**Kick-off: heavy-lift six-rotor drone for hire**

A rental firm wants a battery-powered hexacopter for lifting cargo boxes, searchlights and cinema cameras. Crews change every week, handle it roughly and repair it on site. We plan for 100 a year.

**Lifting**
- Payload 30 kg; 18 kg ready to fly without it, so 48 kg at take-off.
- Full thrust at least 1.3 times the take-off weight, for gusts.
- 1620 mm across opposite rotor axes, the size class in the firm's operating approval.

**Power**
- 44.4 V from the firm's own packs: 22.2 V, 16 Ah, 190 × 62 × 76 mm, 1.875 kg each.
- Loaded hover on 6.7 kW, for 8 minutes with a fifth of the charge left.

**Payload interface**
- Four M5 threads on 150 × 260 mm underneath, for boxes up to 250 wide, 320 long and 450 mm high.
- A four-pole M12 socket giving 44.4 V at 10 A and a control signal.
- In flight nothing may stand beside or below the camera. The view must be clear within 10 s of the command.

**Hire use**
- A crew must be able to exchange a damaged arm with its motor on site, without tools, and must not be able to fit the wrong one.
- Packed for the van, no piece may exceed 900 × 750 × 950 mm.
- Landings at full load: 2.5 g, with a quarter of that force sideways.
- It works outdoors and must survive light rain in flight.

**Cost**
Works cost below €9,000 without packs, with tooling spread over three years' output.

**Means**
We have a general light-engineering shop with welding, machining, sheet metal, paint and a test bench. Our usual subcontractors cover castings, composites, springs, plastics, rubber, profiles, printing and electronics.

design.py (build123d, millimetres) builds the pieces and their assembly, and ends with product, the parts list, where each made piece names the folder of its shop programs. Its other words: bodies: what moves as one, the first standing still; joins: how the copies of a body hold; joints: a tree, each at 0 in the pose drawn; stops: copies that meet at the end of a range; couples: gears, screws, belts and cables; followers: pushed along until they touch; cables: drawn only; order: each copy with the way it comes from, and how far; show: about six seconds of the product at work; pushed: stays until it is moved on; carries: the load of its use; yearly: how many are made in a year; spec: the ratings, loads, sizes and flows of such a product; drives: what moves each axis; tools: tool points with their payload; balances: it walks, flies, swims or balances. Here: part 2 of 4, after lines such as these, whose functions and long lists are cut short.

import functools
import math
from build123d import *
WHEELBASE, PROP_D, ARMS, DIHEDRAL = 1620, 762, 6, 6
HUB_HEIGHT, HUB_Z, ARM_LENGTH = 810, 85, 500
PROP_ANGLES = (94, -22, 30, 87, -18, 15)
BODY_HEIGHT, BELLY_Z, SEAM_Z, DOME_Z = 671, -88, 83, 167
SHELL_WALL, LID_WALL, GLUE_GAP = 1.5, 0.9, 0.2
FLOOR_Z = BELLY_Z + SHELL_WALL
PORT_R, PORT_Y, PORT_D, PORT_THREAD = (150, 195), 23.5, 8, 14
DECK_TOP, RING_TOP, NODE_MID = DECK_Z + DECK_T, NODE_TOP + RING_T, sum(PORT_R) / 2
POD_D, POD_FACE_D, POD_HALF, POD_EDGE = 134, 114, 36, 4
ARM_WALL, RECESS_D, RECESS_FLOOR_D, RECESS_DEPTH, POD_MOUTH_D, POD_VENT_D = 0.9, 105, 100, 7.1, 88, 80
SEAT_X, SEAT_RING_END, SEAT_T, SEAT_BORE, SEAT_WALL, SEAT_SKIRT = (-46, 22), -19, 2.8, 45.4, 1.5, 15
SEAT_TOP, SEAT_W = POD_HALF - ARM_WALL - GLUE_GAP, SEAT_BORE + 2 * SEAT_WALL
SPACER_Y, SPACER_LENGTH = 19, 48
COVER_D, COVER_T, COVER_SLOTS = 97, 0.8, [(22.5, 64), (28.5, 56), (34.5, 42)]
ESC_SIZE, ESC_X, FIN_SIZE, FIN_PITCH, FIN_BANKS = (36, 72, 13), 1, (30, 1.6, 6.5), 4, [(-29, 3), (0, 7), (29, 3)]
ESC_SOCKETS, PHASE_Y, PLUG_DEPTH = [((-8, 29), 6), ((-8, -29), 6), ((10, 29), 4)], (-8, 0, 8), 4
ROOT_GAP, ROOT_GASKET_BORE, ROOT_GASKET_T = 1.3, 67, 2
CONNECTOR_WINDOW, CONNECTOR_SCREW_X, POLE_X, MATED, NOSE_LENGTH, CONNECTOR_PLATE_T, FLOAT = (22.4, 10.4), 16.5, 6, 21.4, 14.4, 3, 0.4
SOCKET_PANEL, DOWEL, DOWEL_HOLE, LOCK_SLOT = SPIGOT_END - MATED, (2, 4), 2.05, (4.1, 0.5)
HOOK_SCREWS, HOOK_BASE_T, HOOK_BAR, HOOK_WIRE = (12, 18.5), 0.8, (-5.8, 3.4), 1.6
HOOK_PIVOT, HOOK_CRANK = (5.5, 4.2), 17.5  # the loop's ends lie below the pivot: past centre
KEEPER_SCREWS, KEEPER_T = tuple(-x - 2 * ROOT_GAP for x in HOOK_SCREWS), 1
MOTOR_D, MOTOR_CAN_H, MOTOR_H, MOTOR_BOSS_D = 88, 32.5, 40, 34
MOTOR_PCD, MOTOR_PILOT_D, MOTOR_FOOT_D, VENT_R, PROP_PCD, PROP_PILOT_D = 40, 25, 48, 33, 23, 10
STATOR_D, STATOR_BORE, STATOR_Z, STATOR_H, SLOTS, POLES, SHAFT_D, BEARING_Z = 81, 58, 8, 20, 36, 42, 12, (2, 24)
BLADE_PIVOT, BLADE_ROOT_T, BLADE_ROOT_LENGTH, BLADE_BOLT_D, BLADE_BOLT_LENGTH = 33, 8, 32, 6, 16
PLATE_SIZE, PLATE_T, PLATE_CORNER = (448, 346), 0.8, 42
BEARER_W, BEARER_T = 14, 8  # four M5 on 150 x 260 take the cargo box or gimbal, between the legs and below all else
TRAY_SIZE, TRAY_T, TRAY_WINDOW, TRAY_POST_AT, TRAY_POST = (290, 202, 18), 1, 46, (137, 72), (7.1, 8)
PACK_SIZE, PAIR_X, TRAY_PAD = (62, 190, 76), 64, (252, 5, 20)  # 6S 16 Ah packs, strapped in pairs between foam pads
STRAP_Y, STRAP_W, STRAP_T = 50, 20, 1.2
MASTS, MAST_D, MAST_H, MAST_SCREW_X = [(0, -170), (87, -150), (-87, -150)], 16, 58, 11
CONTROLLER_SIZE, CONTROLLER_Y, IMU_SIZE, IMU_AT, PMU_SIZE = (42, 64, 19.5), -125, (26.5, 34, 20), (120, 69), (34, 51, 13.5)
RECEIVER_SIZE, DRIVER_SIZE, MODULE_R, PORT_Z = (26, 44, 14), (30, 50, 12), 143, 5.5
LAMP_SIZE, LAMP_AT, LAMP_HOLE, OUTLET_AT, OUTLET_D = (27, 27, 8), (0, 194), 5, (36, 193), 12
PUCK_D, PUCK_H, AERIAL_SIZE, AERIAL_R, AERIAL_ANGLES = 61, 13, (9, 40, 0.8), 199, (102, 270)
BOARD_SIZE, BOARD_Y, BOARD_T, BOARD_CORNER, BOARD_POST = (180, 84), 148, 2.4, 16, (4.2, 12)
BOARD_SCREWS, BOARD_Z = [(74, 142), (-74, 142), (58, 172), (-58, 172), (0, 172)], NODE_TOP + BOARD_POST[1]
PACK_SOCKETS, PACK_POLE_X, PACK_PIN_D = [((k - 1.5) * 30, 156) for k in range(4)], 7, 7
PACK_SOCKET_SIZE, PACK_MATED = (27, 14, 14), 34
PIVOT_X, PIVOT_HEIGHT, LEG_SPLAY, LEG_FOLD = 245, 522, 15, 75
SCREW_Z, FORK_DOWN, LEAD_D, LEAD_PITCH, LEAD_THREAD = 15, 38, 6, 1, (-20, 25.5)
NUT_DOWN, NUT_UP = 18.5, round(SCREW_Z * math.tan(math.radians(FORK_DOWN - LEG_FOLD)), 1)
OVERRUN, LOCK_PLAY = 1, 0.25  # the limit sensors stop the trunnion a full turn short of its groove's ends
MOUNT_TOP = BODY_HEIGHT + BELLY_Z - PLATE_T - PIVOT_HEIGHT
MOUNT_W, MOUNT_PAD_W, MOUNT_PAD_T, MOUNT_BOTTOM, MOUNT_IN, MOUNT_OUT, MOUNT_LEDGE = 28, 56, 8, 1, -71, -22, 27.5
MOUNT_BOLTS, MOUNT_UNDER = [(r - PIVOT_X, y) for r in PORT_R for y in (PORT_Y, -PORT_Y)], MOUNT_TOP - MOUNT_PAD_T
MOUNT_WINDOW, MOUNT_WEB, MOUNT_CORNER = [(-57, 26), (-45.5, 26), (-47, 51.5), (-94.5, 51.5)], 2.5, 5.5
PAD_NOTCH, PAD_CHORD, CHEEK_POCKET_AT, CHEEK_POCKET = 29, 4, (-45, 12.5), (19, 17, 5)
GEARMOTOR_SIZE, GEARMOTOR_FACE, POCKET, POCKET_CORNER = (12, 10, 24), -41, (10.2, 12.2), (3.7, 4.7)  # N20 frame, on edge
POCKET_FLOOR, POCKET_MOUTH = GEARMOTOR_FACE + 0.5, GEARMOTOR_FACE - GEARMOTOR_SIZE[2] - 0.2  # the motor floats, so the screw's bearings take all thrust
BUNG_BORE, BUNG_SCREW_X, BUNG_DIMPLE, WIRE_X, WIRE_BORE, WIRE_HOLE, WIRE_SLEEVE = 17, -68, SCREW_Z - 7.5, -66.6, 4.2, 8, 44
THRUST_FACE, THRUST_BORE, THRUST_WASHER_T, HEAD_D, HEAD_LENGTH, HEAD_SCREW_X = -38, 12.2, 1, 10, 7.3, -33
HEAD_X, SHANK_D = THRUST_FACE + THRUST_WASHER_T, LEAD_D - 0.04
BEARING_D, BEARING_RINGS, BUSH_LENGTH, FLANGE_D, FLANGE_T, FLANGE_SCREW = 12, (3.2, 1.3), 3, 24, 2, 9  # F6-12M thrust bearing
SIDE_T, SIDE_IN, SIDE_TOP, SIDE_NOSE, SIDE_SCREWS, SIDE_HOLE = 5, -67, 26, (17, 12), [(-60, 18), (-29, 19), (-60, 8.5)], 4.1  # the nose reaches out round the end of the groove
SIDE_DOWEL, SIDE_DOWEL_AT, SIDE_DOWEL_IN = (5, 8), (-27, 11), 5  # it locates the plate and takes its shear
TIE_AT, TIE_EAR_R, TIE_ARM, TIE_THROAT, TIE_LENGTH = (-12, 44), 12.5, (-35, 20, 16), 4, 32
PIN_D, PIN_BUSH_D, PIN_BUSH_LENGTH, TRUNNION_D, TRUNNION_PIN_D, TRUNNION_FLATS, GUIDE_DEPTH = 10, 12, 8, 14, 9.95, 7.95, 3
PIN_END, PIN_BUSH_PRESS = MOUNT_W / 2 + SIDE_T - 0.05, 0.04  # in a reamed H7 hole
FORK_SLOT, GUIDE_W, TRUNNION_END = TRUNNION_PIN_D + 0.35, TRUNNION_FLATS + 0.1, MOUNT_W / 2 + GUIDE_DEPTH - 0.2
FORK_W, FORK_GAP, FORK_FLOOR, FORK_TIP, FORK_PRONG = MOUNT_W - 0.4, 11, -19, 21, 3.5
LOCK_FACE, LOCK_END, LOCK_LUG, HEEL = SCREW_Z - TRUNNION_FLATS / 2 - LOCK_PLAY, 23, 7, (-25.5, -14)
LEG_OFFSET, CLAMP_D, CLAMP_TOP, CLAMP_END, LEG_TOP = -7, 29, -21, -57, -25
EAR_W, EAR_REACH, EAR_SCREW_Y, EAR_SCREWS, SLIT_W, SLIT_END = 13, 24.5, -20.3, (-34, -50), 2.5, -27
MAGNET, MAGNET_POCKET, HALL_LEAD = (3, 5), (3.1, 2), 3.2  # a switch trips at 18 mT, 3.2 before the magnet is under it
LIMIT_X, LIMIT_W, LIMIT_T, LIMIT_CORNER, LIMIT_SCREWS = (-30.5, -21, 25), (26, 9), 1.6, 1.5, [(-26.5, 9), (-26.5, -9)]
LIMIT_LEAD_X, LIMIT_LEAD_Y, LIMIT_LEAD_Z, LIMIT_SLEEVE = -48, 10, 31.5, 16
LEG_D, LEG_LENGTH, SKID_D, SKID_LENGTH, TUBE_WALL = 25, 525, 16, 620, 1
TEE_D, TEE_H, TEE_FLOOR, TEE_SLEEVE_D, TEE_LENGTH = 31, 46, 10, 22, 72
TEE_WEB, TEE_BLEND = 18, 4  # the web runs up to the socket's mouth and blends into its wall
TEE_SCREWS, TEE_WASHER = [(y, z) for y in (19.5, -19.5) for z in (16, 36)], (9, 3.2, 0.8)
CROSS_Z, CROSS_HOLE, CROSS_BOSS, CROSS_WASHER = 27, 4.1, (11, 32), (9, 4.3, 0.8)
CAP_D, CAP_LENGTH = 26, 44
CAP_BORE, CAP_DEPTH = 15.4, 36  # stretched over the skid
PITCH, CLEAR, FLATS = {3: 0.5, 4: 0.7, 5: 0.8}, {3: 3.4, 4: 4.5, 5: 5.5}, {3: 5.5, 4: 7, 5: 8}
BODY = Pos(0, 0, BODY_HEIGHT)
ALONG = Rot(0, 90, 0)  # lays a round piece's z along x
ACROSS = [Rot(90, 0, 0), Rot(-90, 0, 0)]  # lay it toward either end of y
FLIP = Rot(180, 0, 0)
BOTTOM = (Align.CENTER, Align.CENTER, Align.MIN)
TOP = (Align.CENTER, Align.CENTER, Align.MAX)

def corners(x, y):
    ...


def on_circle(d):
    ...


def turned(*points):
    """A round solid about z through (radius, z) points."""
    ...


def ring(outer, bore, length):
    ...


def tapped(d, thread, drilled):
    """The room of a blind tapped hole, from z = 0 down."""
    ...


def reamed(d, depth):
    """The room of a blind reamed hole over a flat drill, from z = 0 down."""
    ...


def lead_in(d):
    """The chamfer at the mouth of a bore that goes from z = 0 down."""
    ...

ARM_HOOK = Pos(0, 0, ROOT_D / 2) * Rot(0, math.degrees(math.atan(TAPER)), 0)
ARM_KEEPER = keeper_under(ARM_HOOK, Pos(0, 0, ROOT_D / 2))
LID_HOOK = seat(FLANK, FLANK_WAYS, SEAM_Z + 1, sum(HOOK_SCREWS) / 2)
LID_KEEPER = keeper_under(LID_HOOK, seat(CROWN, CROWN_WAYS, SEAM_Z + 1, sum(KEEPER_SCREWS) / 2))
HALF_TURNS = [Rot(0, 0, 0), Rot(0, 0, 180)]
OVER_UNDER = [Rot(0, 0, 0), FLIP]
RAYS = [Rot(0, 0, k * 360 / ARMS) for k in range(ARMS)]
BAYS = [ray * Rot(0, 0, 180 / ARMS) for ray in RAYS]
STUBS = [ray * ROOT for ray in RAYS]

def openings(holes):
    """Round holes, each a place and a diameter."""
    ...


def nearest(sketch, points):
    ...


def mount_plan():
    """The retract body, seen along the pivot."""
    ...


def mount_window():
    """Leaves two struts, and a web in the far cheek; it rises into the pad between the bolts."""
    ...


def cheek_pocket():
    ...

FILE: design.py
def make_retract_body():
    cheek = MOUNT_W / 2
    with BuildPart() as part:
        with BuildSketch(Plane.XZ):
            add(mount_plan())
        extrude(amount=MOUNT_PAD_W / 2, both=True)
        for side in (1, -1):
            with Locations((MOUNT_IN, side * (cheek + 10), MOUNT_UNDER)):
                Box(200, 20, 100, align=TOP, mode=Mode.SUBTRACT)
            with Locations((NODE_MID - PIVOT_X, side * (cheek + 10), MOUNT_TOP)):
                Box(PAD_NOTCH, 20, MOUNT_PAD_T, align=TOP, mode=Mode.SUBTRACT)
            with BuildSketch(Plane.XZ.offset(side * cheek)):
                add(cheek_pocket())
            extrude(amount=-side * CHEEK_POCKET[2], mode=Mode.SUBTRACT)
        with BuildSketch(Plane.XZ.offset(-cheek)):
            add(mount_window())
        extrude(amount=MOUNT_W - MOUNT_WEB, mode=Mode.SUBTRACT)
        # Pocket for the N20 gearmotor, with drilled corners: its flats take the torque, the bung keeps it in
        with BuildSketch(Plane.YZ.offset(POCKET_FLOOR)):
            with Locations((0, SCREW_Z)):
                Rectangle(*POCKET)
                with Locations(*corners(*POCKET_CORNER)):
                    Circle(2.25)
        extrude(amount=POCKET_MOUTH - POCKET_FLOOR, mode=Mode.SUBTRACT)
        with Locations(Pos(MOUNT_IN, 0, SCREW_Z) * ALONG):
            Cylinder(BUNG_BORE / 2, POCKET_MOUTH - MOUNT_IN, align=BOTTOM, mode=Mode.SUBTRACT)
        with Locations(Pos(THRUST_FACE, 0, SCREW_Z) * ALONG):
            Cylinder(THRUST_BORE / 2, MOUNT_OUT - THRUST_FACE, align=BOTTOM, mode=Mode.SUBTRACT)
            Cylinder(2.25, 10, mode=Mode.SUBTRACT)
        with Locations(Pos(MOUNT_OUT, 0, SCREW_Z) * ALONG):
            add(lead_in(THRUST_BORE), mode=Mode.SUBTRACT)
            with GridLocations(2 * FLANGE_SCREW, 0, 2, 1):
                add(tapped(3, 5, 6), mode=Mode.SUBTRACT)
        for x, d in ((BUNG_SCREW_X, 3), (HEAD_SCREW_X, CLEAR[3])):
            with Locations((x, 0, SCREW_Z)):
                Cylinder(d / 2, SCREW_Z, align=TOP, mode=Mode.SUBTRACT)
        # Ways for the motor's leads, and for the limit board's through the outer strut and the pad
        with Locations((WIRE_X, 0, SCREW_Z), (WIRE_X, LIMIT_LEAD_Y, MOUNT_UNDER)):
            Cylinder(WIRE_BORE / 2, MOUNT_TOP, align=BOTTOM, mode=Mode.SUBTRACT)
        with Locations(Pos(MOUNT_OUT, 0, LIMIT_LEAD_Z) * ALONG):
            Cylinder(WIRE_BORE / 2, MOUNT_OUT - LIMIT_LEAD_X, align=TOP, mode=Mode.SUBTRACT)
        with Locations(*[(x, y, MOUNT_LEDGE) for x, y in LIMIT_SCREWS]):
            add(tapped(3, 5.2, 6), mode=Mode.SUBTRACT)
        with Locations(*[Pos(x, 0, z) * end * Pos(0, 0, cheek) for x, z in SIDE_SCREWS for end in ACROSS]):
            add(tapped(4, 6.1, 7.2), mode=Mode.SUBTRACT)
        with Locations(*[Pos(SIDE_DOWEL_AT[0], 0, SIDE_DOWEL_AT[1]) * end * Pos(0, 0, cheek) for end in ACROSS]):
            add(reamed(SIDE_DOWEL[0], SIDE_DOWEL_IN), mode=Mode.SUBTRACT)
        with Locations(*[(x, y, MOUNT_TOP) for x, y in MOUNT_BOLTS]):
            Cylinder(CLEAR[4] / 2, MOUNT_PAD_T, align=TOP, mode=Mode.SUBTRACT)
    return part.part


def make_limit_board():
    """Its head is screwed to the ledge, its tongue reaches out over the lead screw."""
    (start, neck, end), (head, tongue) = LIMIT_X, LIMIT_W
    with BuildPart() as part:
        with BuildSketch() as plan:
            with Locations((start, 0)):
                Rectangle(neck - start, head, align=(Align.MIN, Align.CENTER))
                Rectangle(end - start, tongue, align=(Align.MIN, Align.CENTER))
            fillet(plan.vertices(), LIMIT_CORNER)
            with Locations(*LIMIT_SCREWS):
                Circle(1.6, mode=Mode.SUBTRACT)
        extrude(amount=LIMIT_T)
    return part.part


def make_motor_bung():
    """Shuts the pocket behind the gearmotor and lets its lead up; z runs along the screw."""
    r, length = BUNG_BORE / 2 - 0.25, POCKET_MOUTH - MOUNT_IN
    with BuildPart() as part:
        add(turned((0, 0), (r, 0), (r, length - 0.5), (r - 0.5, length), (5, length), (5, 1.5), (0, 1.5)))
        with Locations((-r, 0, length)):
            Box(2 * r, WIRE_BORE, length - 1.5, align=TOP, mode=Mode.SUBTRACT)
        with Locations(Pos(SCREW_Z - BUNG_DIMPLE, 0, BUNG_SCREW_X - MOUNT_IN) * ALONG):
            Cylinder(CLEAR[3] / 2, 2, align=BOTTOM, mode=Mode.SUBTRACT)
    return part.part


def guide_groove():
    """The trunnion's flats slide in it, and press on its upper wall when the leg is locked."""
    with BuildSketch() as groove, Locations(((NUT_DOWN + NUT_UP) / 2, SCREW_Z)):
        RectangleRounded(NUT_DOWN - NUT_UP + TRUNNION_PIN_D + 2 * OVERRUN, GUIDE_W, 2.4)
    return groove.sketch


def side_plan():
    (nose_x, r), rise = SIDE_NOSE, TIE_AT[1] - SIDE_TOP - TIE_THROAT
    nose = Vector(nose_x, SIDE_TOP - r)
    throat = (TIE_AT[0] + math.sqrt((TIE_EAR_R + TIE_THROAT) ** 2 - rise**2), SIDE_TOP + TIE_THROAT)
    with BuildSketch() as plan:
        Polygon((SIDE_IN, MOUNT_BOTTOM), (0, MOUNT_BOTTOM), (nose_x, SIDE_TOP), (SIDE_IN, SIDE_TOP), align=None)
        fillet(plan.vertices().group_by(Axis.X)[0], 4)
        SlotCenterPoint(nose / 2, nose, 2 * r)
        fillet(nearest(plan, [(-r, MOUNT_BOTTOM)]), 5)
        SlotCenterPoint((Vector(TIE_AT) + Vector(TIE_ARM[:2])) / 2, TIE_AT, TIE_ARM[2])
        with Locations(TIE_AT):
            Circle(TIE_EAR_R)
        Polygon((TIE_ARM[0], SIDE_TOP), (throat[0], SIDE_TOP), throat, TIE_AT, align=None)
        with Locations(throat):
            Circle(TIE_THROAT, mode=Mode.SUBTRACT)
        fillet([v for v in plan.vertices() if v.Y > SIDE_TOP - 0.1 and SIDE_IN + 5 < v.X < TIE_AT[0]], TIE_THROAT)
    return plan.sketch


def make_side_plate():
    """Its closed outer face lies at z = 0; the groove is blind, so that the plate stays one web round it."""
    with BuildPart() as part:
        with BuildSketch():
            add(side_plan())
            add(openings([((0, 0), PIN_D), *((p, SIDE_HOLE) for p in (*SIDE_SCREWS, TIE_AT))]), mode=Mode.SUBTRACT)
        extrude(amount=SIDE_T)
        with BuildSketch(Plane.XY.offset(SIDE_T)):
            add(guide_groove())
        extrude(amount=-GUIDE_DEPTH, mode=Mode.SUBTRACT)
        with Locations((TIE_AT[0], SIDE_TOP + 2, SIDE_T)):
            Box(80, 40, (TIE_LENGTH - MOUNT_W) / 2, align=(Align.CENTER, Align.MIN, Align.MAX), mode=Mode.SUBTRACT)
        with Locations((*SIDE_DOWEL_AT, SIDE_T)):
            add(reamed(SIDE_DOWEL[0], SIDE_DOWEL[1] - SIDE_DOWEL_IN + 0.1), mode=Mode.SUBTRACT)
        with Locations((0, 0, SIDE_T)):
            add(lead_in(PIN_D), mode=Mode.SUBTRACT)
    return part.part


def make_side_plate_mirrored():
    with BuildPart() as part:
        add(make_side_plate())
        mirror(about=Plane.XZ, mode=Mode.REPLACE)
    return part.part


def fork_plan():
    """The knuckle's cheek, seen along the pivot with y up the leg. The heel under the retract body takes inward loads; the lock face under the trunnion
    lies along the screw, so outward loads go into the side plates and put no thrust on it."""
    def level(x, z):
        return Vector(x, z).rotate(Axis.Z, -LEG_SPLAY)

    def slanted(across, along):
        return Vector(across, along).rotate(Axis.Z, -FORK_DOWN - LEG_SPLAY)

    left, right, wall = LEG_OFFSET - CLAMP_D / 2, LEG_OFFSET + CLAMP_D / 2, FORK_SLOT / 2
    knee = level((wall + LOCK_FACE * math.sin(math.radians(FORK_DOWN))) / math.cos(math.radians(FORK_DOWN)), LOCK_FACE)
    neck, lug = Vector(right, -PIN_BUSH_D), [level(LOCK_END, LOCK_FACE - LOCK_LUG), level(LOCK_END, LOCK_FACE)]
    tip, heel = [slanted(-wall, FORK_TIP), slanted(-wall - FORK_PRONG, FORK_TIP)], [level(x, MOUNT_BOTTOM) for x in HEEL[::-1]]
    with BuildSketch() as plan:
        with BuildLine():
            Polyline(slanted(-wall, SCREW_Z - 0.5), *tip, *heel, (left, CLAMP_TOP), (right, CLAMP_TOP), neck, *lug, knee, slanted(wall, SCREW_Z - 0.5))
            ThreePointArc(slanted(wall, SCREW_Z - 0.5), slanted(0, SCREW_Z - 0.5 - wall), slanted(-wall, SCREW_Z - 0.5))
        make_face()
        for points, r in (([neck, heel[0], lug[0]], 5.5), ([knee], 2), (tip, 1.5), ([lug[1], heel[1]], 0.5)):
            fillet(nearest(plan, [(p.X, p.Y) for p in points]), r)
    return plan.sketch


def collar_plan():
    """The knuckle's clamp collar and its ear, seen along the leg."""
    with BuildSketch() as plan:
        Circle(CLAMP_D / 2)
        Rectangle(EAR_W, EAR_REACH, align=(Align.CENTER, Align.MAX))
        fillet([v for v in plan.vertices() if -EAR_REACH + 1 < v.Y < -1], 5.5)
    return plan.sketch


def make_knuckle():
    with BuildPart() as part:
        with BuildSketch(Plane.XZ):
            add(fork_plan())
            Circle(PIN_BUSH_D / 2, mode=Mode.SUBTRACT)
        extrude(amount=FORK_W / 2, both=True)
        with Locations((0, 0, FORK_FLOOR)):
            Box(80, FORK_GAP, 60, align=BOTTOM, mode=Mode.SUBTRACT)
        with BuildSketch(Plane((LEG_OFFSET, 0, CLAMP_END))):
            add(collar_plan())
        extrude(amount=CLAMP_TOP - CLAMP_END)
        with Locations((LEG_OFFSET, 0, CLAMP_END)):
            Cylinder(LEG_D / 2 + 0.025, LEG_TOP - CLAMP_END, align=BOTTOM, mode=Mode.SUBTRACT)
        with Locations(Pos(LEG_OFFSET, 0, CLAMP_END) * FLIP):
            add(lead_in(LEG_D), mode=Mode.SUBTRACT)
        with Locations(*[end * Pos(0, 0, FORK_W / 2) for end in ACROSS]):
            add(lead_in(PIN_BUSH_D), mode=Mode.SUBTRACT)
        with BuildSketch(Plane.XZ):
            with Locations((LEG_OFFSET, CLAMP_END)):
                SlotCenterToCenter(2 * (SLIT_END - CLAMP_END), SLIT_W, rotation=90)
        extrude(amount=EAR_REACH, mode=Mode.SUBTRACT)
        with Locations(*[Pos(LEG_OFFSET, EAR_SCREW_Y, z) * ALONG for z in EAR_SCREWS]):
            Cylinder(2, CLAMP_D, mode=Mode.SUBTRACT)
            Cylinder(CLEAR[4] / 2, CLAMP_D, align=BOTTOM, mode=Mode.SUBTRACT)
    return part.part


def make_lead_screw():
    """From the thrust face of its head; the shank is journal and M6 thread."""
    head, shank, end = HEAD_D / 2, SHANK_D / 2, LEAD_THREAD[1] - HEAD_X
    with BuildPart() as part:
        add(turned((0, 7.4), (1.5, 6.5), (1.5, 0), (head, 0), (head, HEAD_LENGTH), (shank, HEAD_LENGTH), (shank, end - 0.7), (shank - 0.7, end), (0.6, end), (0, end - 0.6)))
        with Locations(Pos(0, 0, HEAD_SCREW_X - HEAD_X) * ALONG):
            Cylinder(1.5, HEAD_D, align=BOTTOM, mode=Mode.SUBTRACT)
    return part.part


def make_screw_bush():
    """Carries the journal; its spigot backs the thrust bearing, its flange lies at z = 0."""
    r, bore, flange = THRUST_BORE / 2 - 0.03, LEAD_D / 2, FLANGE_D / 2
    with BuildPart() as part:
        add(turned((bore, -BUSH_LENGTH), (r - 0.3, -BUSH_LENGTH), (r, 0.3 - BUSH_LENGTH), (r, 0), (flange, 0), (flange, FLANGE_T), (bore, FLANGE_T)))
        with GridLocations(2 * FLANGE_SCREW, 0, 2, 1):
            Cylinder(CLEAR[3] / 2, FLANGE_T, align=BOTTOM, mode=Mode.SUBTRACT)
    return part.part


def make_trunnion():
    """The pins' round flanks drive the fork; their flats lie between lock face and groove."""
    pin, body, half, end = TRUNNION_PIN_D / 2, TRUNNION_D / 2, FORK_GAP / 2 - 0.2, TRUNNION_END
    side = [(body, half), (pin, half), (pin, end - 0.4), (pin - 0.4, end), (0, end)]
    with BuildPart() as part:
        add(turned(*side, *[(r, -z) for r, z in reversed(side)]))
        with Locations(ALONG):
            Cylinder(LEAD_D / 2, 2 * TRUNNION_D, mode=Mode.SUBTRACT)
        with Locations(*[(0, y, z) for y in (TRUNNION_FLATS, -TRUNNION_FLATS) for z in (end, -end)]):
            Box(TRUNNION_D, TRUNNION_FLATS, 2 * (end - half), mode=Mode.SUBTRACT)
        with Locations(Pos(0, body, 0) * ACROSS[0]):
            Cylinder(MAGNET_POCKET[0] / 2, MAGNET_POCKET[1], align=BOTTOM, mode=Mode.SUBTRACT)
    return part.part


def make_pivot_pin():
    r, end = PIN_D / 2 - 0.02, PIN_END
    with BuildPart() as part:
        add(turned((0, -end), (r - 0.3, -end), (r, 0.3 - end), (r, end - 0.3), (r - 0.3, end), (0, end)))
        with Locations(*[side * Pos(0, 0, end) for side in OVER_UNDER]):
            add(tapped(4, 7, 9), mode=Mode.SUBTRACT)
    return part.part


def make_tee():
    """One slit through socket and sleeve: four bolts draw it shut on both tubes, and a fifth through the leg keeps the skid on and in line."""
    with BuildPart() as part:
        add(turned((0, 0), (TEE_SLEEVE_D / 2 - 1, 0), (TEE_D / 2, TEE_FLOOR - 1), (TEE_D / 2, TEE_H - 1), (TEE_D / 2 - 1, TEE_H), (0, TEE_H)))
        with BuildSketch(Plane.YZ):
            Trapezoid(TEE_LENGTH, TEE_H - 1, 74, align=(Align.CENTER, Align.MIN))
        extrude(amount=TEE_WEB / 2, both=True)
        fillet([e for e in part.edges(Select.NEW) if abs(abs(e.center().X) - TEE_WEB / 2) < 0.01 and e.center().Z > 1], TEE_BLEND)
        with BuildSketch(Plane.XZ):
            Circle(TEE_SLEEVE_D / 2)
        extrude(amount=TEE_LENGTH / 2, both=True)
        with Locations(Pos(0, 0, CROSS_Z) * ALONG):
            Cylinder(CROSS_BOSS[0] / 2, CROSS_BOSS[1])
            Cylinder(CROSS_HOLE / 2, CROSS_BOSS[1], mode=Mode.SUBTRACT)
        Cylinder(SKID_D / 2 + 0.05, TEE_LENGTH, rotation=(90, 0, 0), mode=Mode.SUBTRACT)
        with Locations((0, 0, TEE_FLOOR)):
            Cylinder(LEG_D / 2 + 0.05, TEE_H, align=BOTTOM, mode=Mode.SUBTRACT)
        for mouth, d in ((Pos(0, 0, TEE_H), LEG_D), *[(end * Pos(0, 0, TEE_LENGTH / 2), SKID_D) for end in ACROSS]):
            with Locations(mouth):
                add(lead_in(d), mode=Mode.SUBTRACT)
        Box(1.2, TEE_LENGTH, TEE_H, align=BOTTOM, mode=Mode.SUBTRACT)
        with Locations(*[Pos(0, y, z) * ALONG for y, z in TEE_SCREWS]):
            Cylinder(CLEAR[3] / 2, TEE_WEB, mode=Mode.SUBTRACT)
    return part.part


def make_skid_cap():
    r, bore = CAP_D / 2, CAP_BORE / 2
    with BuildPart() as part:
        with BuildSketch(Plane.XZ):
            with BuildLine():
                Polyline((0, CAP_LENGTH), (0, CAP_DEPTH), (bore, CAP_DEPTH), (bore, 0.8), (bore + 0.8, 0), (r - 3, 0))
                RadiusArc((r - 3, 0), (r, 9), -15)
                Line((r, 9), (r, CAP_LENGTH - 12))
                RadiusArc((r, CAP_LENGTH - 12), (r - 12, CAP_LENGTH), -12)
                Line((r - 12, CAP_LENGTH), (0, CAP_LENGTH))
            make_face()
        revolve(axis=Axis.Z)
    return part.part


def make_leg_tube():
    with BuildPart() as part:
        add(ring(LEG_D, LEG_D - 2 * TUBE_WALL, LEG_LENGTH - TEE_FLOOR + LEG_TOP))
        with Locations(Pos(0, 0, CROSS_Z - TEE_FLOOR) * ALONG):
            Cylinder(CROSS_HOLE / 2, 2 * LEG_D, mode=Mode.SUBTRACT)
    return part.part


def make_skid_tube():
    return ring(SKID_D, SKID_D - 2 * TUBE_WALL, SKID_LENGTH)


# ---------------------------------------------------------------- bought units


def make_motor_base():
    """Its foot reaches down through the pod's top to the seat; air comes up through the ring of holes round it."""
    pilot, foot, rim, z = MOTOR_PILOT_D / 2 - 0.05, MOTOR_FOOT_D / 2, STATOR_BORE / 2, SEAT_TOP - POD_HALF
    with BuildPart() as part:
        add(turned((10.5, z - 2), (pilot, z - 2), (pilot, z), (foot, z), (foot, 1), (MOTOR_D / 2 - 1, 1), (MOTOR_D / 2 - 1, 4), (MOTOR_D / 2 - 2.5, 4), (MOTOR_D / 2 - 2.5, 2.8), (foot, 2.8),
                   (foot, 6.5), (16, 6.5), (16, 3), (12, 3), (12, 16), (rim, 16), (rim, 20), (rim - 1.5, 20), (rim - 1.5, 18), (12, 18), (12, 29),
                   (10.5, 29), (10.5, BEARING_Z[1]), (10, BEARING_Z[1]), (10, BEARING_Z[0] + 5), (10.5, BEARING_Z[0] + 5)))
        with PolarLocations(VENT_R, 8):
            Cylinder(7.5, 10, mode=Mode.SUBTRACT)
        with PolarLocations(MOTOR_PCD / 2 - 0.5, 4):
            Cylinder(3.5, 14, mode=Mode.SUBTRACT)
        with Locations((0, 0, 17)), PolarLocations(20, 6):
            Cylinder(6.5, 4, mode=Mode.SUBTRACT)
        with Locations(*on_circle(MOTOR_PCD)):
            Cylinder(2, 14, mode=Mode.SUBTRACT)
    return part.part


def make_motor_stator():
    with BuildPart() as part:
        with BuildSketch(Plane.XY.offset(STATOR_Z)):
            Circle(STATOR_BORE / 2 + 1.8)
            with PolarLocations(0, SLOTS):
                Rectangle(STATOR_D / 2 - 0.8, 2.2, align=(Align.MIN, Align.CENTER))
            with PolarLocations(STATOR_D / 2 - 0.6, SLOTS):
                Rectangle(1, 5.4)
            Circle(STATOR_BORE / 2, mode=Mode.SUBTRACT)
        extrude(amount=STATOR_H)
    return part.part


def make_motor_winding():
    with BuildPart() as coil:
        with BuildSketch(Plane.YZ.offset(STATOR_BORE / 2 + 2.2)):
            with Locations((0, STATOR_Z + STATOR_H / 2)):
                Rectangle(3.9, STATOR_H + 2)
                Rectangle(2.2, STATOR_H, mode=Mode.SUBTRACT)
        extrude(amount=7.8)
    with BuildPart() as part:
        with Locations((0, 0, STATOR_Z - 1.5)):
            add(ring(74, STATOR_BORE + 3, 0.5))
        with PolarLocations(0, SLOTS):
            add(coil.part)
    return part.part


def make_motor_bearing():
    return ring(21, SHAFT_D, 5)


def make_motor_bell():
    """Its top is a fan that draws air up through the stator."""
    r, shaft, boss, pilot = MOTOR_D / 2, SHAFT_D / 2 - 0.01, MOTOR_BOSS_D / 2, PROP_PILOT_D / 2 - 0.02
    with BuildPart() as part:
        add(turned((4, 30), (4, -1), (shaft, -1), (shaft, 29), (7.5, 29), (7.5, 31.5), (r - 4, 31), (r - 1.3, 29.5), (r - 1.3, STATOR_Z + STATOR_H), (r - 0.4, STATOR_Z + STATOR_H), (r - 0.4, 5),
                   (r, 5), (r, 30.5), (r - 3.5, MOTOR_CAN_H), (boss + 3, MOTOR_CAN_H + 1), (boss, MOTOR_CAN_H + 2.5), (boss - 2, MOTOR_CAN_H + 4), (boss - 2, MOTOR_H),
                   (pilot, MOTOR_H), (pilot, MOTOR_H + 3), (pilot - 0.5, MOTOR_H + 3.5), (0, MOTOR_H + 3.5), (0, 30)))
        with BuildSketch(Plane.XY.offset(30.2)) as vents:
            with PolarLocations(0, 8):
                Polygon((27, -6), (41, -11), (42.4, 0), (41, 11), (27, 6), align=None)
            fillet(vents.vertices(), 3)
        extrude(amount=8, mode=Mode.SUBTRACT)
        with Locations(*[(x, y, MOTOR_H) for x, y in on_circle(PROP_PCD)]):
            Cylinder(1.5, 10, align=TOP, mode=Mode.SUBTRACT)
    return part.part


def make_motor_magnets():
    """With their steel ring."""
    with BuildPart() as part:
        with BuildSketch(Plane.XY.offset(STATOR_Z)):
            Circle(MOTOR_D / 2 - 0.4)
            Circle(MOTOR_D / 2 - 1.6, mode=Mode.SUBTRACT)
            with PolarLocations(STATOR_D / 2 + 0.4, POLES):
                Rectangle(1.6, 5, align=(Align.MIN, Align.CENTER))
        extrude(amount=STATOR_H)
    return part.part


def make_motor_retainer():
    return ring(15, SHAFT_D - 0.02, 3)


def make_speed_controller():
    """Fins below z = 0; sockets for supply and signal on top, for the three phases in its outer side."""
    width, _, height = ESC_SIZE
    with BuildPart() as part:
        with BuildSketch():
            with Locations((ESC_X, 0)):
                RectangleRounded(*ESC_SIZE[:2], 4)
            with GridLocations(0, 2 * SPACER_Y, 1, 2):
                Circle(CLEAR[3] / 2, mode=Mode.SUBTRACT)
        extrude(amount=height)
        for y, fins in FIN_BANKS:
            with Locations((ESC_X, y)), GridLocations(0, FIN_PITCH, 1, fins):
                Box(*FIN_SIZE, align=TOP)
        for (x, y), d in ESC_SOCKETS:
            with Locations((x, y, height)):
                Cylinder(d / 2, 2 * PLUG_DEPTH, mode=Mode.SUBTRACT)
        with Locations(*[Pos(ESC_X + width / 2, y, height / 2) * ALONG for y in PHASE_Y]):
            Cylinder(3, 2 * PLUG_DEPTH, mode=Mode.SUBTRACT)
    return part.part


def connector(nose, hole, flange):
    """Half of a keyed connector with two power poles and signal pins between; its panel lies at z = 0."""
    with BuildPart() as part:
        with BuildSketch(Plane.XY.offset(-9)):
            RectangleRounded(CONNECTOR_WINDOW[0] - 0.4, CONNECTOR_WINDOW[1] - 0.4, 2)
        extrude(amount=12)
        with Locations((POLE_X, 0, -9), (-POLE_X, 0, -9)):
            Cylinder(3.3, 3, align=TOP)
        with BuildSketch():
            RectangleRounded(2 * CONNECTOR_SCREW_X + 9, 14, 4)
            with GridLocations(2 * CONNECTOR_SCREW_X, 0, 2, 1):
                Circle(hole / 2, mode=Mode.SUBTRACT)
        extrude(amount=flange)
        with BuildSketch(Plane.XY.offset(3)):
            add(nose)
        extrude(amount=NOSE_LENGTH)
    return part.part


def keyed(grow):
    with BuildSketch() as sketch:
        Rectangle(20 + grow, 9 + grow)
        chamfer(sketch.vertices().group_by(Axis.X)[0], 2)
        with GridLocations(2 * POLE_X, 0, 2, 1):
            Circle(2.25 - grow / 4, mode=Mode.SUBTRACT)
    return sketch.sketch


def make_connector_socket():
    with BuildPart() as part:
        add(connector(keyed(0), CLEAR[3], 3))
        chamfer(part.faces().sort_by(Axis.Z)[-1].outer_wire().edges(), 1)
    return part.part


def make_connector_plug():
    """It floats on two shoulder screws, so that spigot and guide pin alone carry the arm."""
    with BuildSketch() as shroud:
        RectangleRounded(23, 12, 2)
        add(keyed(0.1), mode=Mode.SUBTRACT)
    return connector(shroud.sketch, 4 + 2 * FLOAT, 2.9)


def make_pack_socket():
    """Soldered into the board at z = 0, with a barb for the plug's latch."""
    length, width, height = PACK_SOCKET_SIZE
    with BuildPart() as part:
        with BuildSketch() as plan:
            Rectangle(length, width)
            chamfer(plan.vertices().group_by(Axis.X)[0], 3)
        extrude(amount=height)
        with GridLocations(2 * PACK_POLE_X, 0, 2, 1):
            Cylinder(PACK_PIN_D / 2, BOARD_T + 1, align=TOP)
        with Locations((0, 0, 3)), GridLocations(2 * PACK_POLE_X, 0, 2, 1):
            Cylinder(4, height, align=BOTTOM, mode=Mode.SUBTRACT)
        with BuildSketch(Plane.YZ):
            Polygon((width / 2, 7), (width / 2 + 0.7, 7), (width / 2, 10), align=None)
        extrude(amount=4, both=True)
    return part.part


def make_pack_plug():
    length, width, height = PACK_SOCKET_SIZE
    y = width / 2
    with BuildPart() as part:
        with BuildSketch(Plane.XY.offset(height)) as plan:
            Rectangle(length, width)
            chamfer(plan.vertices().group_by(Axis.X)[0], 3)
        extrude(amount=PACK_MATED - height)
        with Locations((0, 0, 4)), GridLocations(2 * PACK_POLE_X, 0, 2, 1):
            Cylinder(3.98, height, align=BOTTOM)
        with BuildSketch(Plane.YZ):
            Polygon((y + 0.9, 4), (y + 2.1, 4), (y + 2.1, 26), (y, 26), (y, 23), (y + 0.9, 23), (y + 0.9, 6.9), (y + 0.1, 6.9), (y + 0.1, 6), align=None)
        extrude(amount=4, both=True)
    return part.part


def make_outlet():
    """The payload's socket, M12 x 1; its flange lies below z = 0."""
    r = OUTLET_D / 2
    return turned((0, 12), (r, 12), (r, 0), (r + 2.5, 0), (r + 2.5, -2), (r, -2), (r, -5), (r - 1.5, -5), (r - 1.5, 4), (0, 4))


def make_outlet_nut():
    with BuildPart() as part:
        with BuildSketch():
            RegularPolygon(7.5, 6, major_radius=False)
            Circle(OUTLET_D / 2, mode=Mode.SUBTRACT)
        extrude(amount=3)
    return part.part


def make_hook():
    """The base of a toggle hook, with the lever's pivot and the safety catch that stands through the lever."""
    with BuildPart() as part:
        with BuildSketch():
            with Locations((15.5, 0)):
                RectangleRounded(25, 10, 2)
            with Locations(*[(x, 0) for x in HOOK_SCREWS]):
                Circle(1.6, mode=Mode.SUBTRACT)
        extrude(amount=HOOK_BASE_T)
        with Locations((HOOK_PIVOT[0], 0, 0)):
            Box(4, 6.8, HOOK_PIVOT[1] + 1.8, align=BOTTOM)
        with Locations((HOOK_PIVOT[0], 0, HOOK_PIVOT[1])):
            Cylinder(0.9, 12.6, rotation=(90, 0, 0))
        with BuildSketch(Plane.XZ):
            Polygon((24.4, 0), (25.2, 0), (25.2, 6.3), (26.2, 6.3), (24.8, 8), (24.4, 8), align=None)
        extrude(amount=2, both=True)
    return part.part


def make_hook_lever():
    with BuildPart() as part:
        with BuildSketch(Plane.XZ):
            Polygon((3.5, 1.6), (26, 1.6), (33, 5), (33, 6), (9, 6.6), (3.5, 6), align=None)
            with Locations(HOOK_PIVOT, (HOOK_CRANK, HOOK_BAR[1])):
                Circle(0.92, mode=Mode.SUBTRACT)
        extrude(amount=6.3, both=True)
        with Locations((25.4, 0, 0)):
            Box(25, 7, 8, align=(Align.MAX, Align.CENTER, Align.MIN), mode=Mode.SUBTRACT)
    return part.part


def make_hook_loop():
    reach = HOOK_CRANK - HOOK_BAR[0]
    with BuildPart() as part:
        with BuildLine(Plane((HOOK_BAR[0], 0, HOOK_BAR[1]))) as wire:
            FilletPolyline((reach, 4), (reach, 7.9), (0, 7.9), (0, -7.9), (reach, -7.9), (reach, -4), radius=1.5)
        with BuildSketch(Plane(wire.wire() @ 0, z_dir=wire.wire() % 0)):
            RegularPolygon(HOOK_WIRE / 2, 8, major_radius=False, rotation=22.5)
        sweep()
    return part.part


def make_keeper():
    face, top, tail = HOOK_BAR[0] + HOOK_WIRE / 2, HOOK_BAR[1] + HOOK_WIRE / 2 + 0.7, KEEPER_SCREWS[1] - 3.2
    with BuildPart() as part:
        with BuildSketch(Plane.XZ):
            Polygon((tail, 0), (face + 1, 0), (face + 1, top + 0.4), (face + 0.4, top + 1), (face - 2, top + 1), (face - 2, top), (face, top), (face, KEEPER_T), (tail, KEEPER_T), align=None)
        extrude(amount=5, both=True)
        with Locations(*[(x, 0) for x in KEEPER_SCREWS]):
            Cylinder(1.6, 4, mode=Mode.SUBTRACT)
    return part.part

def make_gearmotor():
    width, height, length = GEARMOTOR_SIZE
    with BuildPart() as part:
        with BuildSketch():
            RectangleRounded(height, width, 0.5)
        extrude(amount=-9)
        with BuildSketch(Plane.XY.offset(-9)):
            Circle(width / 2)
            Rectangle(height, width, mode=Mode.INTERSECT)
        extrude(amount=9 - length)
        Cylinder(2, 0.7, align=BOTTOM)
        Cylinder(1.5, 8, mode=Mode.SUBTRACT)
    return part.part


def make_gearmotor_shaft():
    with BuildPart() as part:
        with Locations((0, 0, -4)):
            Cylinder(1.48, 14, align=BOTTOM)
        with Locations((2, 0, 2)):
            Box(2, 3, 8, align=BOTTOM, mode=Mode.SUBTRACT)
    return part.part


def case(size, corner, ports=()):
    """A module's case on z = 0; each port is a recess (x, y, z, size)."""
    with BuildPart() as part:
        with BuildSketch():
            RectangleRounded(size[0], size[1], corner)
        extrude(amount=size[2])
        chamfer(part.edges().group_by(Axis.Z)[-1], 0.8)
        for *at, room in ports:
            with Locations(tuple(at)):
                Box(*room, mode=Mode.SUBTRACT)
    return part.part


def module(size, corner):
    """A case with a row of sockets in its -x side."""
    return case(size, corner, [(-size[0] / 2, 0, PORT_Z, (2 * PLUG_DEPTH, size[1] - 10, 6))])


def make_flight_controller():
    width, length, height = CONTROLLER_SIZE
    ports = [(0, side * length / 2, PORT_Z, (34, 2 * PLUG_DEPTH, 7)) for side in (1, -1)]
    ports += [(side * width / 2, 0, PORT_Z, (2 * PLUG_DEPTH, 46, 6)) for side in (1, -1)]
    with BuildPart() as part:
        add(case(CONTROLLER_SIZE, 3, ports))
        with Locations((0, -length / 2, height)):
            Box(width, length, 7, mode=Mode.SUBTRACT)
    return part.part


def make_puck():
    r = PUCK_D / 2
    with BuildPart() as part:
        add(turned((0, 0), (r - 6, 0), (r, 4), (r, 7), (r - 4, PUCK_H - 1.5), (r - 5, PUCK_H - 1.5), (r - 5.5, PUCK_H), (0, PUCK_H)))
        with Locations((r, 0, 5.5)):
            Box(8, 7, 6)
    return part.part


def make_pack():
    with BuildPart() as part:
        Box(*PACK_SIZE, align=BOTTOM)
        fillet(part.edges(), 4)
    return part.part


def make_strap():
    width, height = 2 * PACK_SIZE[0], TRAY_T + PACK_SIZE[2]
    with BuildPart() as part:
        with BuildSketch(Plane.XZ) as loop:
            with Locations((0, height / 2)):
                Rectangle(width + 2 * STRAP_T, height + 2 * STRAP_T)
                fillet(loop.vertices(), STRAP_T + 0.5)
                RectangleRounded(width, height, 0.5, mode=Mode.SUBTRACT)
        extrude(amount=STRAP_W / 2, both=True)
    return part.part


def make_spacer(d, flats, length, stud):
    """A hexagon spacer, tapped at the top; below z = 0 it has a stud, or is tapped too."""
    with BuildPart() as part:
        with BuildSketch():
            RegularPolygon(flats / 2, 6, major_radius=False)
        extrude(amount=length)
        if stud:
            Cylinder(d / 2, stud, align=TOP)
        with Locations(*[(0, 0, z) for z in ([length] if stud else [0, length])]):
            Cylinder(d / 2, 20, mode=Mode.SUBTRACT)
    return part.part


def make_shoulder_screw(d, thread, length, end, head):
    """The shoulder runs down from z = 0, the thread on to end; head is its diameter and height."""
    r = d / 2 - 0.02
    with BuildPart() as part:
        add(turned((0, -end), (thread / 2, -end), (thread / 2, -length), (r, -length), (r, 0), (head[0] / 2, 0), (head[0] / 2, head[1] - 0.4), (head[0] / 2 - 0.4, head[1]), (0, head[1])))
        with BuildSketch(Plane.XY.offset(head[1])):
            RegularPolygon(d / 4, 6, major_radius=False)
        extrude(amount=-0.6 * head[1], mode=Mode.SUBTRACT)
    return part.part


def make_sunk_screw(length):
    """ISO 10642, M4."""
    with BuildPart() as part:
        add(turned((0, -length), (1.6, -length), (2, 0.4 - length), (2, -2.48), (4.48, 0), (0, 0)))
        with BuildSketch():
            RegularPolygon(1.25, 6, major_radius=False)
        extrude(amount=-1.7, mode=Mode.SUBTRACT)
    return part.part


def make_dowel(d, length):
    """ISO 2338."""
    return turned((0, 0), (0.4 * d, 0), (d / 2, 0.1 * d), (d / 2, length - 0.1 * d), (0.4 * d, length), (0, length))


def make_magnet():
    r, length = MAGNET[0] / 2, MAGNET[1]
    return turned((0, 0), (r - 0.15, 0), (r, 0.2), (r, length - 0.2), (r - 0.15, length), (0, length))


def make_button_screw(d, length):
    """ISO 7380."""
    head, high = 0.95 * d, 0.55 * d
    with BuildPart() as part:
        add(turned((0, -length), (0.38 * d, -length), (d / 2, 0.12 * d - length), (d / 2, 0), (head, 0), (head, 0.15 * high), (0.75 * head, 0.65 * high), (0.42 * head, high), (0, high)))
        with BuildSketch(Plane.XY.offset(high)):
            RegularPolygon({3: 1, 4: 1.25, 5: 1.5}[d], 6, major_radius=False)
        extrude(amount=-0.6 * high, mode=Mode.SUBTRACT)
    return part.part


def make_lock_nut(d):
    """ISO 10511."""
    flats, body, high = FLATS[d], 0.9 * d, 1.25 * d
    with BuildPart() as part:
        with BuildSketch():
            RegularPolygon(flats / 2, 6, major_radius=False)
        extrude(amount=body)
        Cylinder(0.46 * flats, high, align=BOTTOM)
        Cylinder(d / 2, high, align=BOTTOM, mode=Mode.SUBTRACT)
    return part.part


def make_set_screw():
    """ISO 4026, M3 x 4."""
    return turned((0, 0), (1.5, 0), (1.5, -3.64), (1.15, -4), (0, -4))


def make_tapping_screw():
    return turned((0, -9.5), (0.3, -9.5), (1.45, -7.2), (1.45, 0), (2.75, 0), (2.75, 1.4), (1.8, 2.4), (0, 2.4))


# ---------------------------------------------------------------- places

ARM_AT = [BODY * stub for stub in STUBS]
ROOT_AT = [arm * ALONG for arm in ARM_AT]
POD_AT = [arm * Pos(ARM_LENGTH, 0, 0) for arm in ARM_AT]
MOTOR_AT = [pod * Pos(0, 0, POD_HALF) for pod in POD_AT]
SEAT_AT = [pod * Pos(0, 0, SEAT_TOP - SEAT_T) for pod in POD_AT]
ESC_AT = [pod * Pos(0, 0, RECESS_DEPTH - POD_HALF) for pod in POD_AT]
COVER_AT = [esc * Pos(0, 0, -COVER_T) for esc in ESC_AT]
HUB_AT = [pod * Pos(0, 0, HUB_Z) * Rot(0, 0, angle - k * 360 / ARMS) for k, (pod, angle) in enumerate(zip(POD_AT, PROP_ANGLES))]
BELL_AT = [hub * Pos(0, 0, POD_HALF - HUB_Z) for hub in HUB_AT]
BLADE_AT = [hub * side * Pos(BLADE_PIVOT, 0, 0) for hub in HUB_AT for side in HALF_TURNS]
ROOT_SOCKET_AT = [root * Pos(0, 0, SOCKET_PANEL) for root in ROOT_AT]
COLLAR_AT = [root * Pos(0, 0, -ROOT_GAP) * side for root in ROOT_AT for side in OVER_UNDER]  # the arm's, then the stub's
ROOT_PLUG_AT = [socket * Pos(0, 0, MATED) * FLIP for socket in ROOT_SOCKET_AT]
HOOK_AT = [arm * side * ARM_HOOK for arm in ARM_AT for side in OVER_UNDER] + [BODY * side * LID_HOOK for side in HALF_TURNS]
KEEPER_AT = [arm * side * ARM_KEEPER for arm in ARM_AT for side in OVER_UNDER] + [BODY * side * LID_KEEPER for side in HALF_TURNS]
BACKING_AT = [at * Pos(sum(holes) / 2, 0, -depth) * FLIP for places, holes, depth in (
    (HOOK_AT[-2:], HOOK_SCREWS, SHELL_WALL + 0.15), (KEEPER_AT[-2:], KEEPER_SCREWS, LID_WALL + 0.15),
    (HOOK_AT[:-2], HOOK_SCREWS, ARM_WALL + 0.35), (KEEPER_AT[:-2], KEEPER_SCREWS, SHELL_WALL + 0.3)) for at in places]
DECK_AT, RING_AT, BOARD_AT, BELLY_AT = (BODY * Pos(0, 0, z) for z in (DECK_TOP, RING_TOP, BOARD_Z, BELLY_Z - PLATE_T))
BEARER_AT = [BELLY_AT * ray * Pos(PORT_R[0], 0, -BEARER_T) for k, ray in enumerate(RAYS) if k % 3]
CONTROLLER_AT = DECK_AT * Pos(0, CONTROLLER_Y) * Rot(0, 0, 90)
IMUS_AT = [DECK_AT * side * Pos(*IMU_AT) for side in HALF_TURNS]
RECEIVER_AT, PMU_AT, DRIVER_AT = (DECK_AT * BAYS[k] * Pos(MODULE_R, 0) for k in (1, 2, 5))
AERIAL_AT = [BODY * Rot(0, 0, angle) * Pos(AERIAL_R, 0, FLOOR_Z) for angle in AERIAL_ANGLES]
PACK_SOCKET_AT = [BOARD_AT * Pos(x, y, BOARD_T) * HALF_TURNS[x < 0] for x, y in PACK_SOCKETS]  # plus lies toward the middle
PUCK_AT = [RING_AT * Pos(x, y, MAST_H) * Rot(0, 0, -90) for x, y in MASTS]  # each compass's arrow, which lies over its lead, points to the nose
RETRACT_AT = [side * Pos(PIVOT_X, 0, PIVOT_HEIGHT) for side in HALF_TURNS]
SCREW_AT = [unit * Pos(0, 0, SCREW_Z) * ALONG for unit in RETRACT_AT]
LIMIT_AT = [unit * Pos(0, 0, MOUNT_LEDGE) for unit in RETRACT_AT]
KNUCKLE_AT = [unit * Rot(0, -LEG_SPLAY, 0) for unit in RETRACT_AT]
TEE_AT = [knuckle * Pos(LEG_OFFSET, 0, -LEG_LENGTH) for knuckle in KNUCKLE_AT]
CAP_AT = [tee * end * Pos(0, 0, SKID_LENGTH / 2 - CAP_DEPTH) for tee in TEE_AT for end in ACROSS]
CONNECTOR_SCREWS = [Pos(side * CONNECTOR_SCREW_X, 0, 3) for side in (1, -1)]


# ---------------------------------------------------------------- product

X, Y, Z, WORLD = (1, 0, 0), (0, 1, 0), (0, 0, 1), Location()
BACK, FORE, DOWN = (-1, 0, 0), (0, -1, 0), (0, 0, -1)
SIDES = ("right", "left")  # as seen from the nose
MODULES = ["Flight controller-1", "Inertial unit-1", "Inertial unit-2", "Power module-1", "Receiver-1", "Leg driver-1"]
POLARITY = ((1, "red"), (-1, "black"))
STROKE = round(NUT_DOWN - NUT_UP, 1)
NUT_RANGE = (-OVERRUN, STROKE + OVERRUN)


def spot(at, point=(0, 0, 0)):
    return [round(v, 3) for v in (at * Pos(*point)).position]


def way(at, direction):
    return [round(v, 5) for v in (at * Pos(*direction)).position - at.position]


def some(name, k=0, each=1):
    """The names of the k-th set of copies."""
    return [f"{name}-{k * each + i + 1}" for i in range(each)]


def one(name, k=0):
    return some(name, k)[0]


def blade_name(k):
    return one("CW blade" if k // 2 % 2 else "CCW blade", k // 4 * 2 + k % 2)


def yoke_name(k):
    return one("CW hub yoke" if k % 2 else "Hub yoke", k // 2)


def collar_name(k):
    return one("CW collar" if k // 2 % 2 else "Collar", k // 4 * 2 + k % 2)


def backings(k):
    """The two backing plates of the k-th collar."""
    return some("Hook backing", 2 + k // 2 + k % 2 * ARMS, 2)


def put(copies, at=None, direction=Z, travel=20):
    copies = [copies] if isinstance(copies, str) else copies
    return {"put": copies, "from": way(at, direction), "travel": travel} if at else {"put": copies}


def threads(d, places, start, end, male=False):
    return [{"male": male, "d": d, "pitch": PITCH[d], "from": [x, y, start], "to": [x, y, end]} for x, y in places]


def made(folder, material, finish, **more):
    return {"folder": folder, "material": material, "finish": finish, **more}


def bought(name, material, finish, grams, **more):
    return {"bought": name, "material": material, "finish": finish, "grams": grams, **more}


def backing_steps(k):
    """Each plate is bonded to its skin first, on two screws through the skin's own holes; the collar follows."""
    return [{"put": [plate], "path": [way(COLLAR_AT[k], (side * 5, 0, 0)), way(COLLAR_AT[k], (0, 0, -40))]} for plate, side in zip(backings(k), (1, -1))]


def socket_steps(k):
    at = ROOT_AT[k]
    steps = [put(one("Socket", k)), put(one("Socket dowel", k), at, BACK, 10),
             {"group": f"jack {k + 1}", "steps": [put(one("Socket plate", k)), put(one("Root socket", k), at, Z, 30), put(some("Root socket screw", k, 2), at)]},
             put(f"@jack {k + 1}", at, Z, 120), put(collar_name(2 * k + 1), at, Z, 30)]
    return [*backing_steps(2 * k + 1), {"group": f"socket {k + 1}", "steps": steps}, put(f"@socket {k + 1}", at, Z, 200), put(one("Lock screw", k), WORLD, Z, 100)]


def leg_steps(k):
    unit, knuckle = RETRACT_AT[k], KNUCKLE_AT[k]
    front, back = some("Pivot bush", k, 2)
    steps = [put(one("Retract body", k)), put([one("Gearmotor", k), one("Gearmotor shaft", k)], unit, BACK, 55), put(one("Motor bung", k), unit, BACK, 40),
             put(one("Bung screw", k), unit, DOWN), put([one("Wire sleeve", k), one("Limit sleeve", k)], unit, Z, 45), put(one("Limit sleeve", k + 2), unit, X, 30),
             put([one("Leg plug", k), one("Limit plug", k)], unit),
             *[put(one(name, k), unit, X, 65) for name in ("Thrust washer", "Lead screw")], put(one("Shaft screw", k), unit, DOWN),
             put([one("Thrust bearing", k), one("Thrust race", k)], unit, X, 60), put(one("Screw bush", k), unit, X, 55), put(some("Bush screw", k, 2), unit, X, 55),
             put(one("Trunnion", k), unit, X, 55), put(one("Limit magnet", k), unit), put(one("Limit board", k), unit, Z, 40), put(some("Limit screw", k, 2), unit, Z, 40),
             {"group": f"knuckle {k + 1}", "steps": [put(one("Knuckle", k)), put(front, unit, FORE), put(back, unit, Y)]}, put(f"@knuckle {k + 1}", unit, DOWN, 30)]
    for i, (plate, side) in enumerate((("Mirrored side plate", FORE), ("Side plate", Y))):
        steps += [put(one("Side dowel", 2 * k + i), unit, side), put(one(plate, k), unit, side), put(some("Side screw", 2 * k + i, 3), unit, side)]
    steps += [put(one("Pivot pin", k), unit, FORE, 50), put(one("Tie spacer", k), unit, X, 30)]
    steps += [put(one(name, 2 * k + i), unit, side) for i, side in enumerate((FORE, Y)) for name in ("Pivot washer", "Pivot screw", "Tie screw")]
    washers = [some("Tee washer", 2 * k + i, 4) + some("Cross washer", 2 * k + i) for i in (0, 1)]
    skid = [put(one("Tee", k)), put(one("Skid tube", k), WORLD, Y, SKID_LENGTH), put(one("Leg tube", k), knuckle, Z, TEE_H),
            put(washers[0], knuckle, X), put([one("Cross bolt", k), *some("Tee screw", k, 4)], knuckle, X, 45),
            put(washers[1], knuckle, BACK), put([one("Cross nut", k), *some("Tee nut", k, 4)], knuckle, BACK), put(one("Red cap", k), WORLD, FORE, 50), put(one("Black cap", k), WORLD, Y, 50)]
    return [{"group": f"retract {k + 1}", "steps": steps}, put(f"@retract {k + 1}", WORLD, DOWN, 30), put(some("Retract screw", k, 4), WORLD, DOWN, 55),
            {"group": f"skid {k + 1}", "steps": skid}, put(f"@skid {k + 1}", knuckle, DOWN, 45), put(some("Clamp screw", k, 2), knuckle, X)]


def frame_steps():
    top = [put("Top ring-1"), put([*some("Tray spacer", 0, 4), *some("Board spacer", 0, 5)], WORLD, DOWN), put(some("Puck mast", 0, 3), WORLD), put(some("Mast screw", 0, 6), WORLD, DOWN)]
    steps = [put("Deck-1"), put(some("Node", 0, ARMS), WORLD), put(some("Web", 0, ARMS), WORLD, Z, 120), put(MODULES, WORLD, Z, 120), put(some("Foot", 0, 4 * ARMS), WORLD, DOWN),
             {"group": "ring", "steps": top}, put("@ring", WORLD), put(some("Ring screw", 0, 4 * ARMS), WORLD)]
    return [put("Belly plate-1", WORLD, DOWN), {"group": "frame", "steps": steps}, put("@frame", WORLD, Z, 200),
            put([*some("Belly screw", 0, 8), *some("Bearer", 0, 4)], WORLD, DOWN), put(some("Bearer screw", 0, 8), WORLD, DOWN, 30)]


def hook_steps(k, keeper_screws, hook_screws):
    return [put(one("Keeper", k), KEEPER_AT[k]), put(keeper_screws, KEEPER_AT[k]),
            {"put": [one(name, k) for name in ("Hook", "Hook lever", "Hook loop")], "path": [way(HOOK_AT[k], (-2.4, 0, 0)), way(HOOK_AT[k], (0, 0, 20))]}, put(hook_screws, HOOK_AT[k])]


def arm_steps(k):
    at = ARM_AT[k]
    motor = [one(f"Motor {part}", k) for part in ("base", "stator", "winding", "bell", "magnets", "retainer")] + some("Motor bearing", k, 2)
    spar = [put(one("Spar", k)), put(one("Spigot", k), at, BACK, 100), put(collar_name(2 * k), at, BACK, 110), put(one("Guide pin", k), at, BACK, 30),
            put(one("Plug plate", k), at, BACK), put(one("Root plug", k), at, BACK), put(some("Root plug screw", k, 2), at, BACK), put(one("Spar grommet", k), at, X)]
    steps = [put(one("Arm", k)), *backing_steps(2 * k), {"put": [one("Motor seat", k)], "path": [way(at, (-sum(SEAT_X) / 2, 0, 0)), way(at, (0, 0, -80))]},
             {"group": f"spar {k + 1}", "steps": spar}, put(f"@spar {k + 1}", at, BACK, ARM_LENGTH), put(one("Root gasket", k), at, BACK, 110),
             put(motor, at), put(some("Motor screw", k, 4), at, DOWN, 80), put(some("Pod spacer", k, 2), at, DOWN, 80),
             put(one("Speed controller", k), at, DOWN, 30), put(one("Cooling cover", k), at, DOWN), put(some("Cover screw", k, 2), at, DOWN, 30)]
    hooks = [step for i in (2 * k, 2 * k + 1) for step in hook_steps(i, some("Keeper screw", i, 2), some("Hook screw", i, 2))]
    return [{"group": f"arm {k + 1}", "steps": steps}, put(f"@arm {k + 1}", at, X, 120), *hooks]


def propeller_steps(k):
    at, washers = HUB_AT[k], some("Blade washer", k, 4)
    steps = [put(yoke_name(k)), put(washers[::2], at), put([blade_name(2 * k), blade_name(2 * k + 1)], at),
             put(washers[1::2], at), put(one("Hub cap", k), at), put(some("Blade bolt", k, 2), at, Z, 30), put(some("Blade nut", k, 2), at, DOWN)]
    return [{"group": f"propeller {k + 1}", "steps": steps}, put(f"@propeller {k + 1}", at), put(some("Hub screw", k, 4), at, Z, 35)]


def order():
    steps = [put("Body shell-1"), *[{"put": [one("Hook backing", k)], "path": [way(BACKING_AT[k], (0, 0, 60)), [0, 0, 90]]} for k in (0, 1)],
             put(["Status lamp-1", "Payload socket-1"], WORLD, DOWN), put(["Payload socket nut-1", *some("Aerial", 0, 2)], WORLD, Z, 200),
             *frame_steps(), *[step for k in range(ARMS) for step in socket_steps(k)], *leg_steps(0), *leg_steps(1), put(some("Satellite puck", 0, 3), WORLD, Z, 30),
             {"group": "board", "steps": [put("Distribution board-1"), put(some("Pack socket", 0, 4), WORLD)]}, put("@board", WORLD, Z, 90), put(some("Board screw", 0, 5), WORLD, Z, 80),
             *[step for k in range(ARMS) for step in arm_steps(k)], {"group": "tray", "steps": [put("Battery tray-1"), put(some("Tray pad", 0, 2), WORLD, Z, 30)]},
             put("@tray", WORLD, Z, 110), put(some("Tray screw", 0, 4), WORLD, Z, 100), *[put(pack, WORLD, Z, 100) for pack in some("Battery", 0, 4)],
             {"put": some("Battery strap", 0, 4), "in_place": "threaded"}, put(some("Pack plug", 0, 4), WORLD, Z, 120), put("Lid gasket-1", WORLD, Z, 40),
             {"group": "lid", "steps": [put("Lid-1"), *[put(one("Hook backing", k), BACKING_AT[k], Z, 10) for k in (2, 3)]]}, put("@lid", WORLD, Z, 40)]
    steps += [step for k in (0, 1) for step in hook_steps(2 * ARMS + k, some("Lid hook screw", 2 + k, 2), some("Lid hook screw", k, 2))]
    return steps + [step for k in range(ARMS) for step in propeller_steps(k)]


def joins():
    taped = [[module, "Deck-1"] for module in MODULES] + [[pad, "Battery tray-1"] for pad in some("Tray pad", 0, 2)]
    taped += [[copy, "Body shell-1"] for copy in ("Lid gasket-1", "Status lamp-1", "Belly plate-1", *some("Aerial", 0, 2))]
    taped += [[one("Satellite puck", k), one("Puck mast", k)] for k in range(3)] + [[one("Root gasket", k), one("Arm", k)] for k in range(ARMS)]
    bonded = [[one("Hook backing", k), "Body shell-1" if k < 2 else "Lid-1"] for k in range(4)] + [[foot, "Deck-1"] for foot in some("Foot", 0, 4 * ARMS)]
    for k in range(ARMS):
        bonded += [[one("Web", k), other] for other in (one("Node", k), one("Node", (k + 1) % ARMS), "Deck-1", "Top ring-1")]
        bonded += [[one(a, k), one(b, k)] for a, b in (("Socket", "Node"), ("Socket plate", "Socket"), ("Socket dowel", "Socket"), ("Spigot", "Spar"), ("Plug plate", "Spigot"), ("Motor seat", "Spar"))]
        bonded += [[one("Motor seat", k), one("Arm", k)], [one("Guide pin", k), collar_name(2 * k)]]
    for k in range(2 * ARMS):
        bonded += [[collar_name(k), other] for other in (one("Socket" if k % 2 else "Spigot", k // 2), *backings(k))]
        bonded += [[plate, "Body shell-1" if k % 2 else one("Arm", k // 2)] for plate in backings(k)]
    for k in range(2):
        bonded += [[one(a, k), one(b, k)] for a, b in (("Wire sleeve", "Retract body"), ("Wire sleeve", "Leg plug"), ("Limit sleeve", "Retract body"), ("Limit sleeve", "Limit plug"), ("Limit magnet", "Trunnion"))]
        bonded.append([one("Limit sleeve", k + 2), one("Retract body", k)])
    pairs = [[*pair, "glue"] for pair in taped + bonded]
    pairs += [[strap, "Battery tray-1", "tie"] for strap in some("Battery strap", 0, 4)]
    pairs += [[strap, one("Battery", k), "tie"] for k in range(4) for strap in some("Battery strap", k // 2, 2)]
    pairs += [[post, "Top ring-1", "press"] for post in (*some("Tray spacer", 0, 4), *some("Board spacer", 0, 5))]
    pairs += [[one("Spar grommet", k), one("Spar", k), "press"] for k in range(ARMS)]
    for k in range(4):
        pairs += [[one("Pack socket", k), "Distribution board-1", "solder"], [one("Pack plug", k), one("Pack socket", k), "snap"]]
        pairs.append([one("Pivot bush", k), one("Knuckle", k // 2), "press"])
    for k in range(2):
        pairs += [[one(a, k), one(b, k), how] for a, b, how in (("Knuckle", "Leg tube", "clamp"), ("Tee", "Leg tube", "clamp"), ("Tee", "Skid tube", "clamp"),
                                                               ("Red cap", "Skid tube", "press"), ("Black cap", "Skid tube", "press"))]
    return pairs


def bodies():
    moving = {"frame": ["Body shell-1"]}
    for k in range(ARMS):
        sets = {"Motor bell": 1, "Motor magnets": 1, "Motor retainer": 1, "Hub cap": 1, "Hub screw": 4, "Blade washer": 4, "Blade bolt": 2, "Blade nut": 2}
        moving[f"rotor {k + 1}"] = [yoke_name(k), *(copy for name, each in sets.items() for copy in some(name, k, each))]
    moving |= {f"blade {k + 1}": [blade_name(k)] for k in range(2 * ARMS)}
    for k, side in enumerate(SIDES):
        sets = {"Knuckle": 1, "Pivot bush": 2, "Clamp screw": 2, "Leg tube": 1, "Tee": 1, "Tee screw": 4, "Tee washer": 8, "Tee nut": 4,
                "Cross bolt": 1, "Cross washer": 2, "Cross nut": 1, "Skid tube": 1, "Red cap": 1, "Black cap": 1}
        moving[f"{side} leg"] = [copy for name, each in sets.items() for copy in some(name, k, each)]
        moving[f"{side} nut"] = [one("Trunnion", k), one("Limit magnet", k)]
        moving[f"{side} screw"] = [one(name, k) for name in ("Lead screw", "Shaft screw", "Gearmotor shaft", "Thrust bearing")]
    return moving
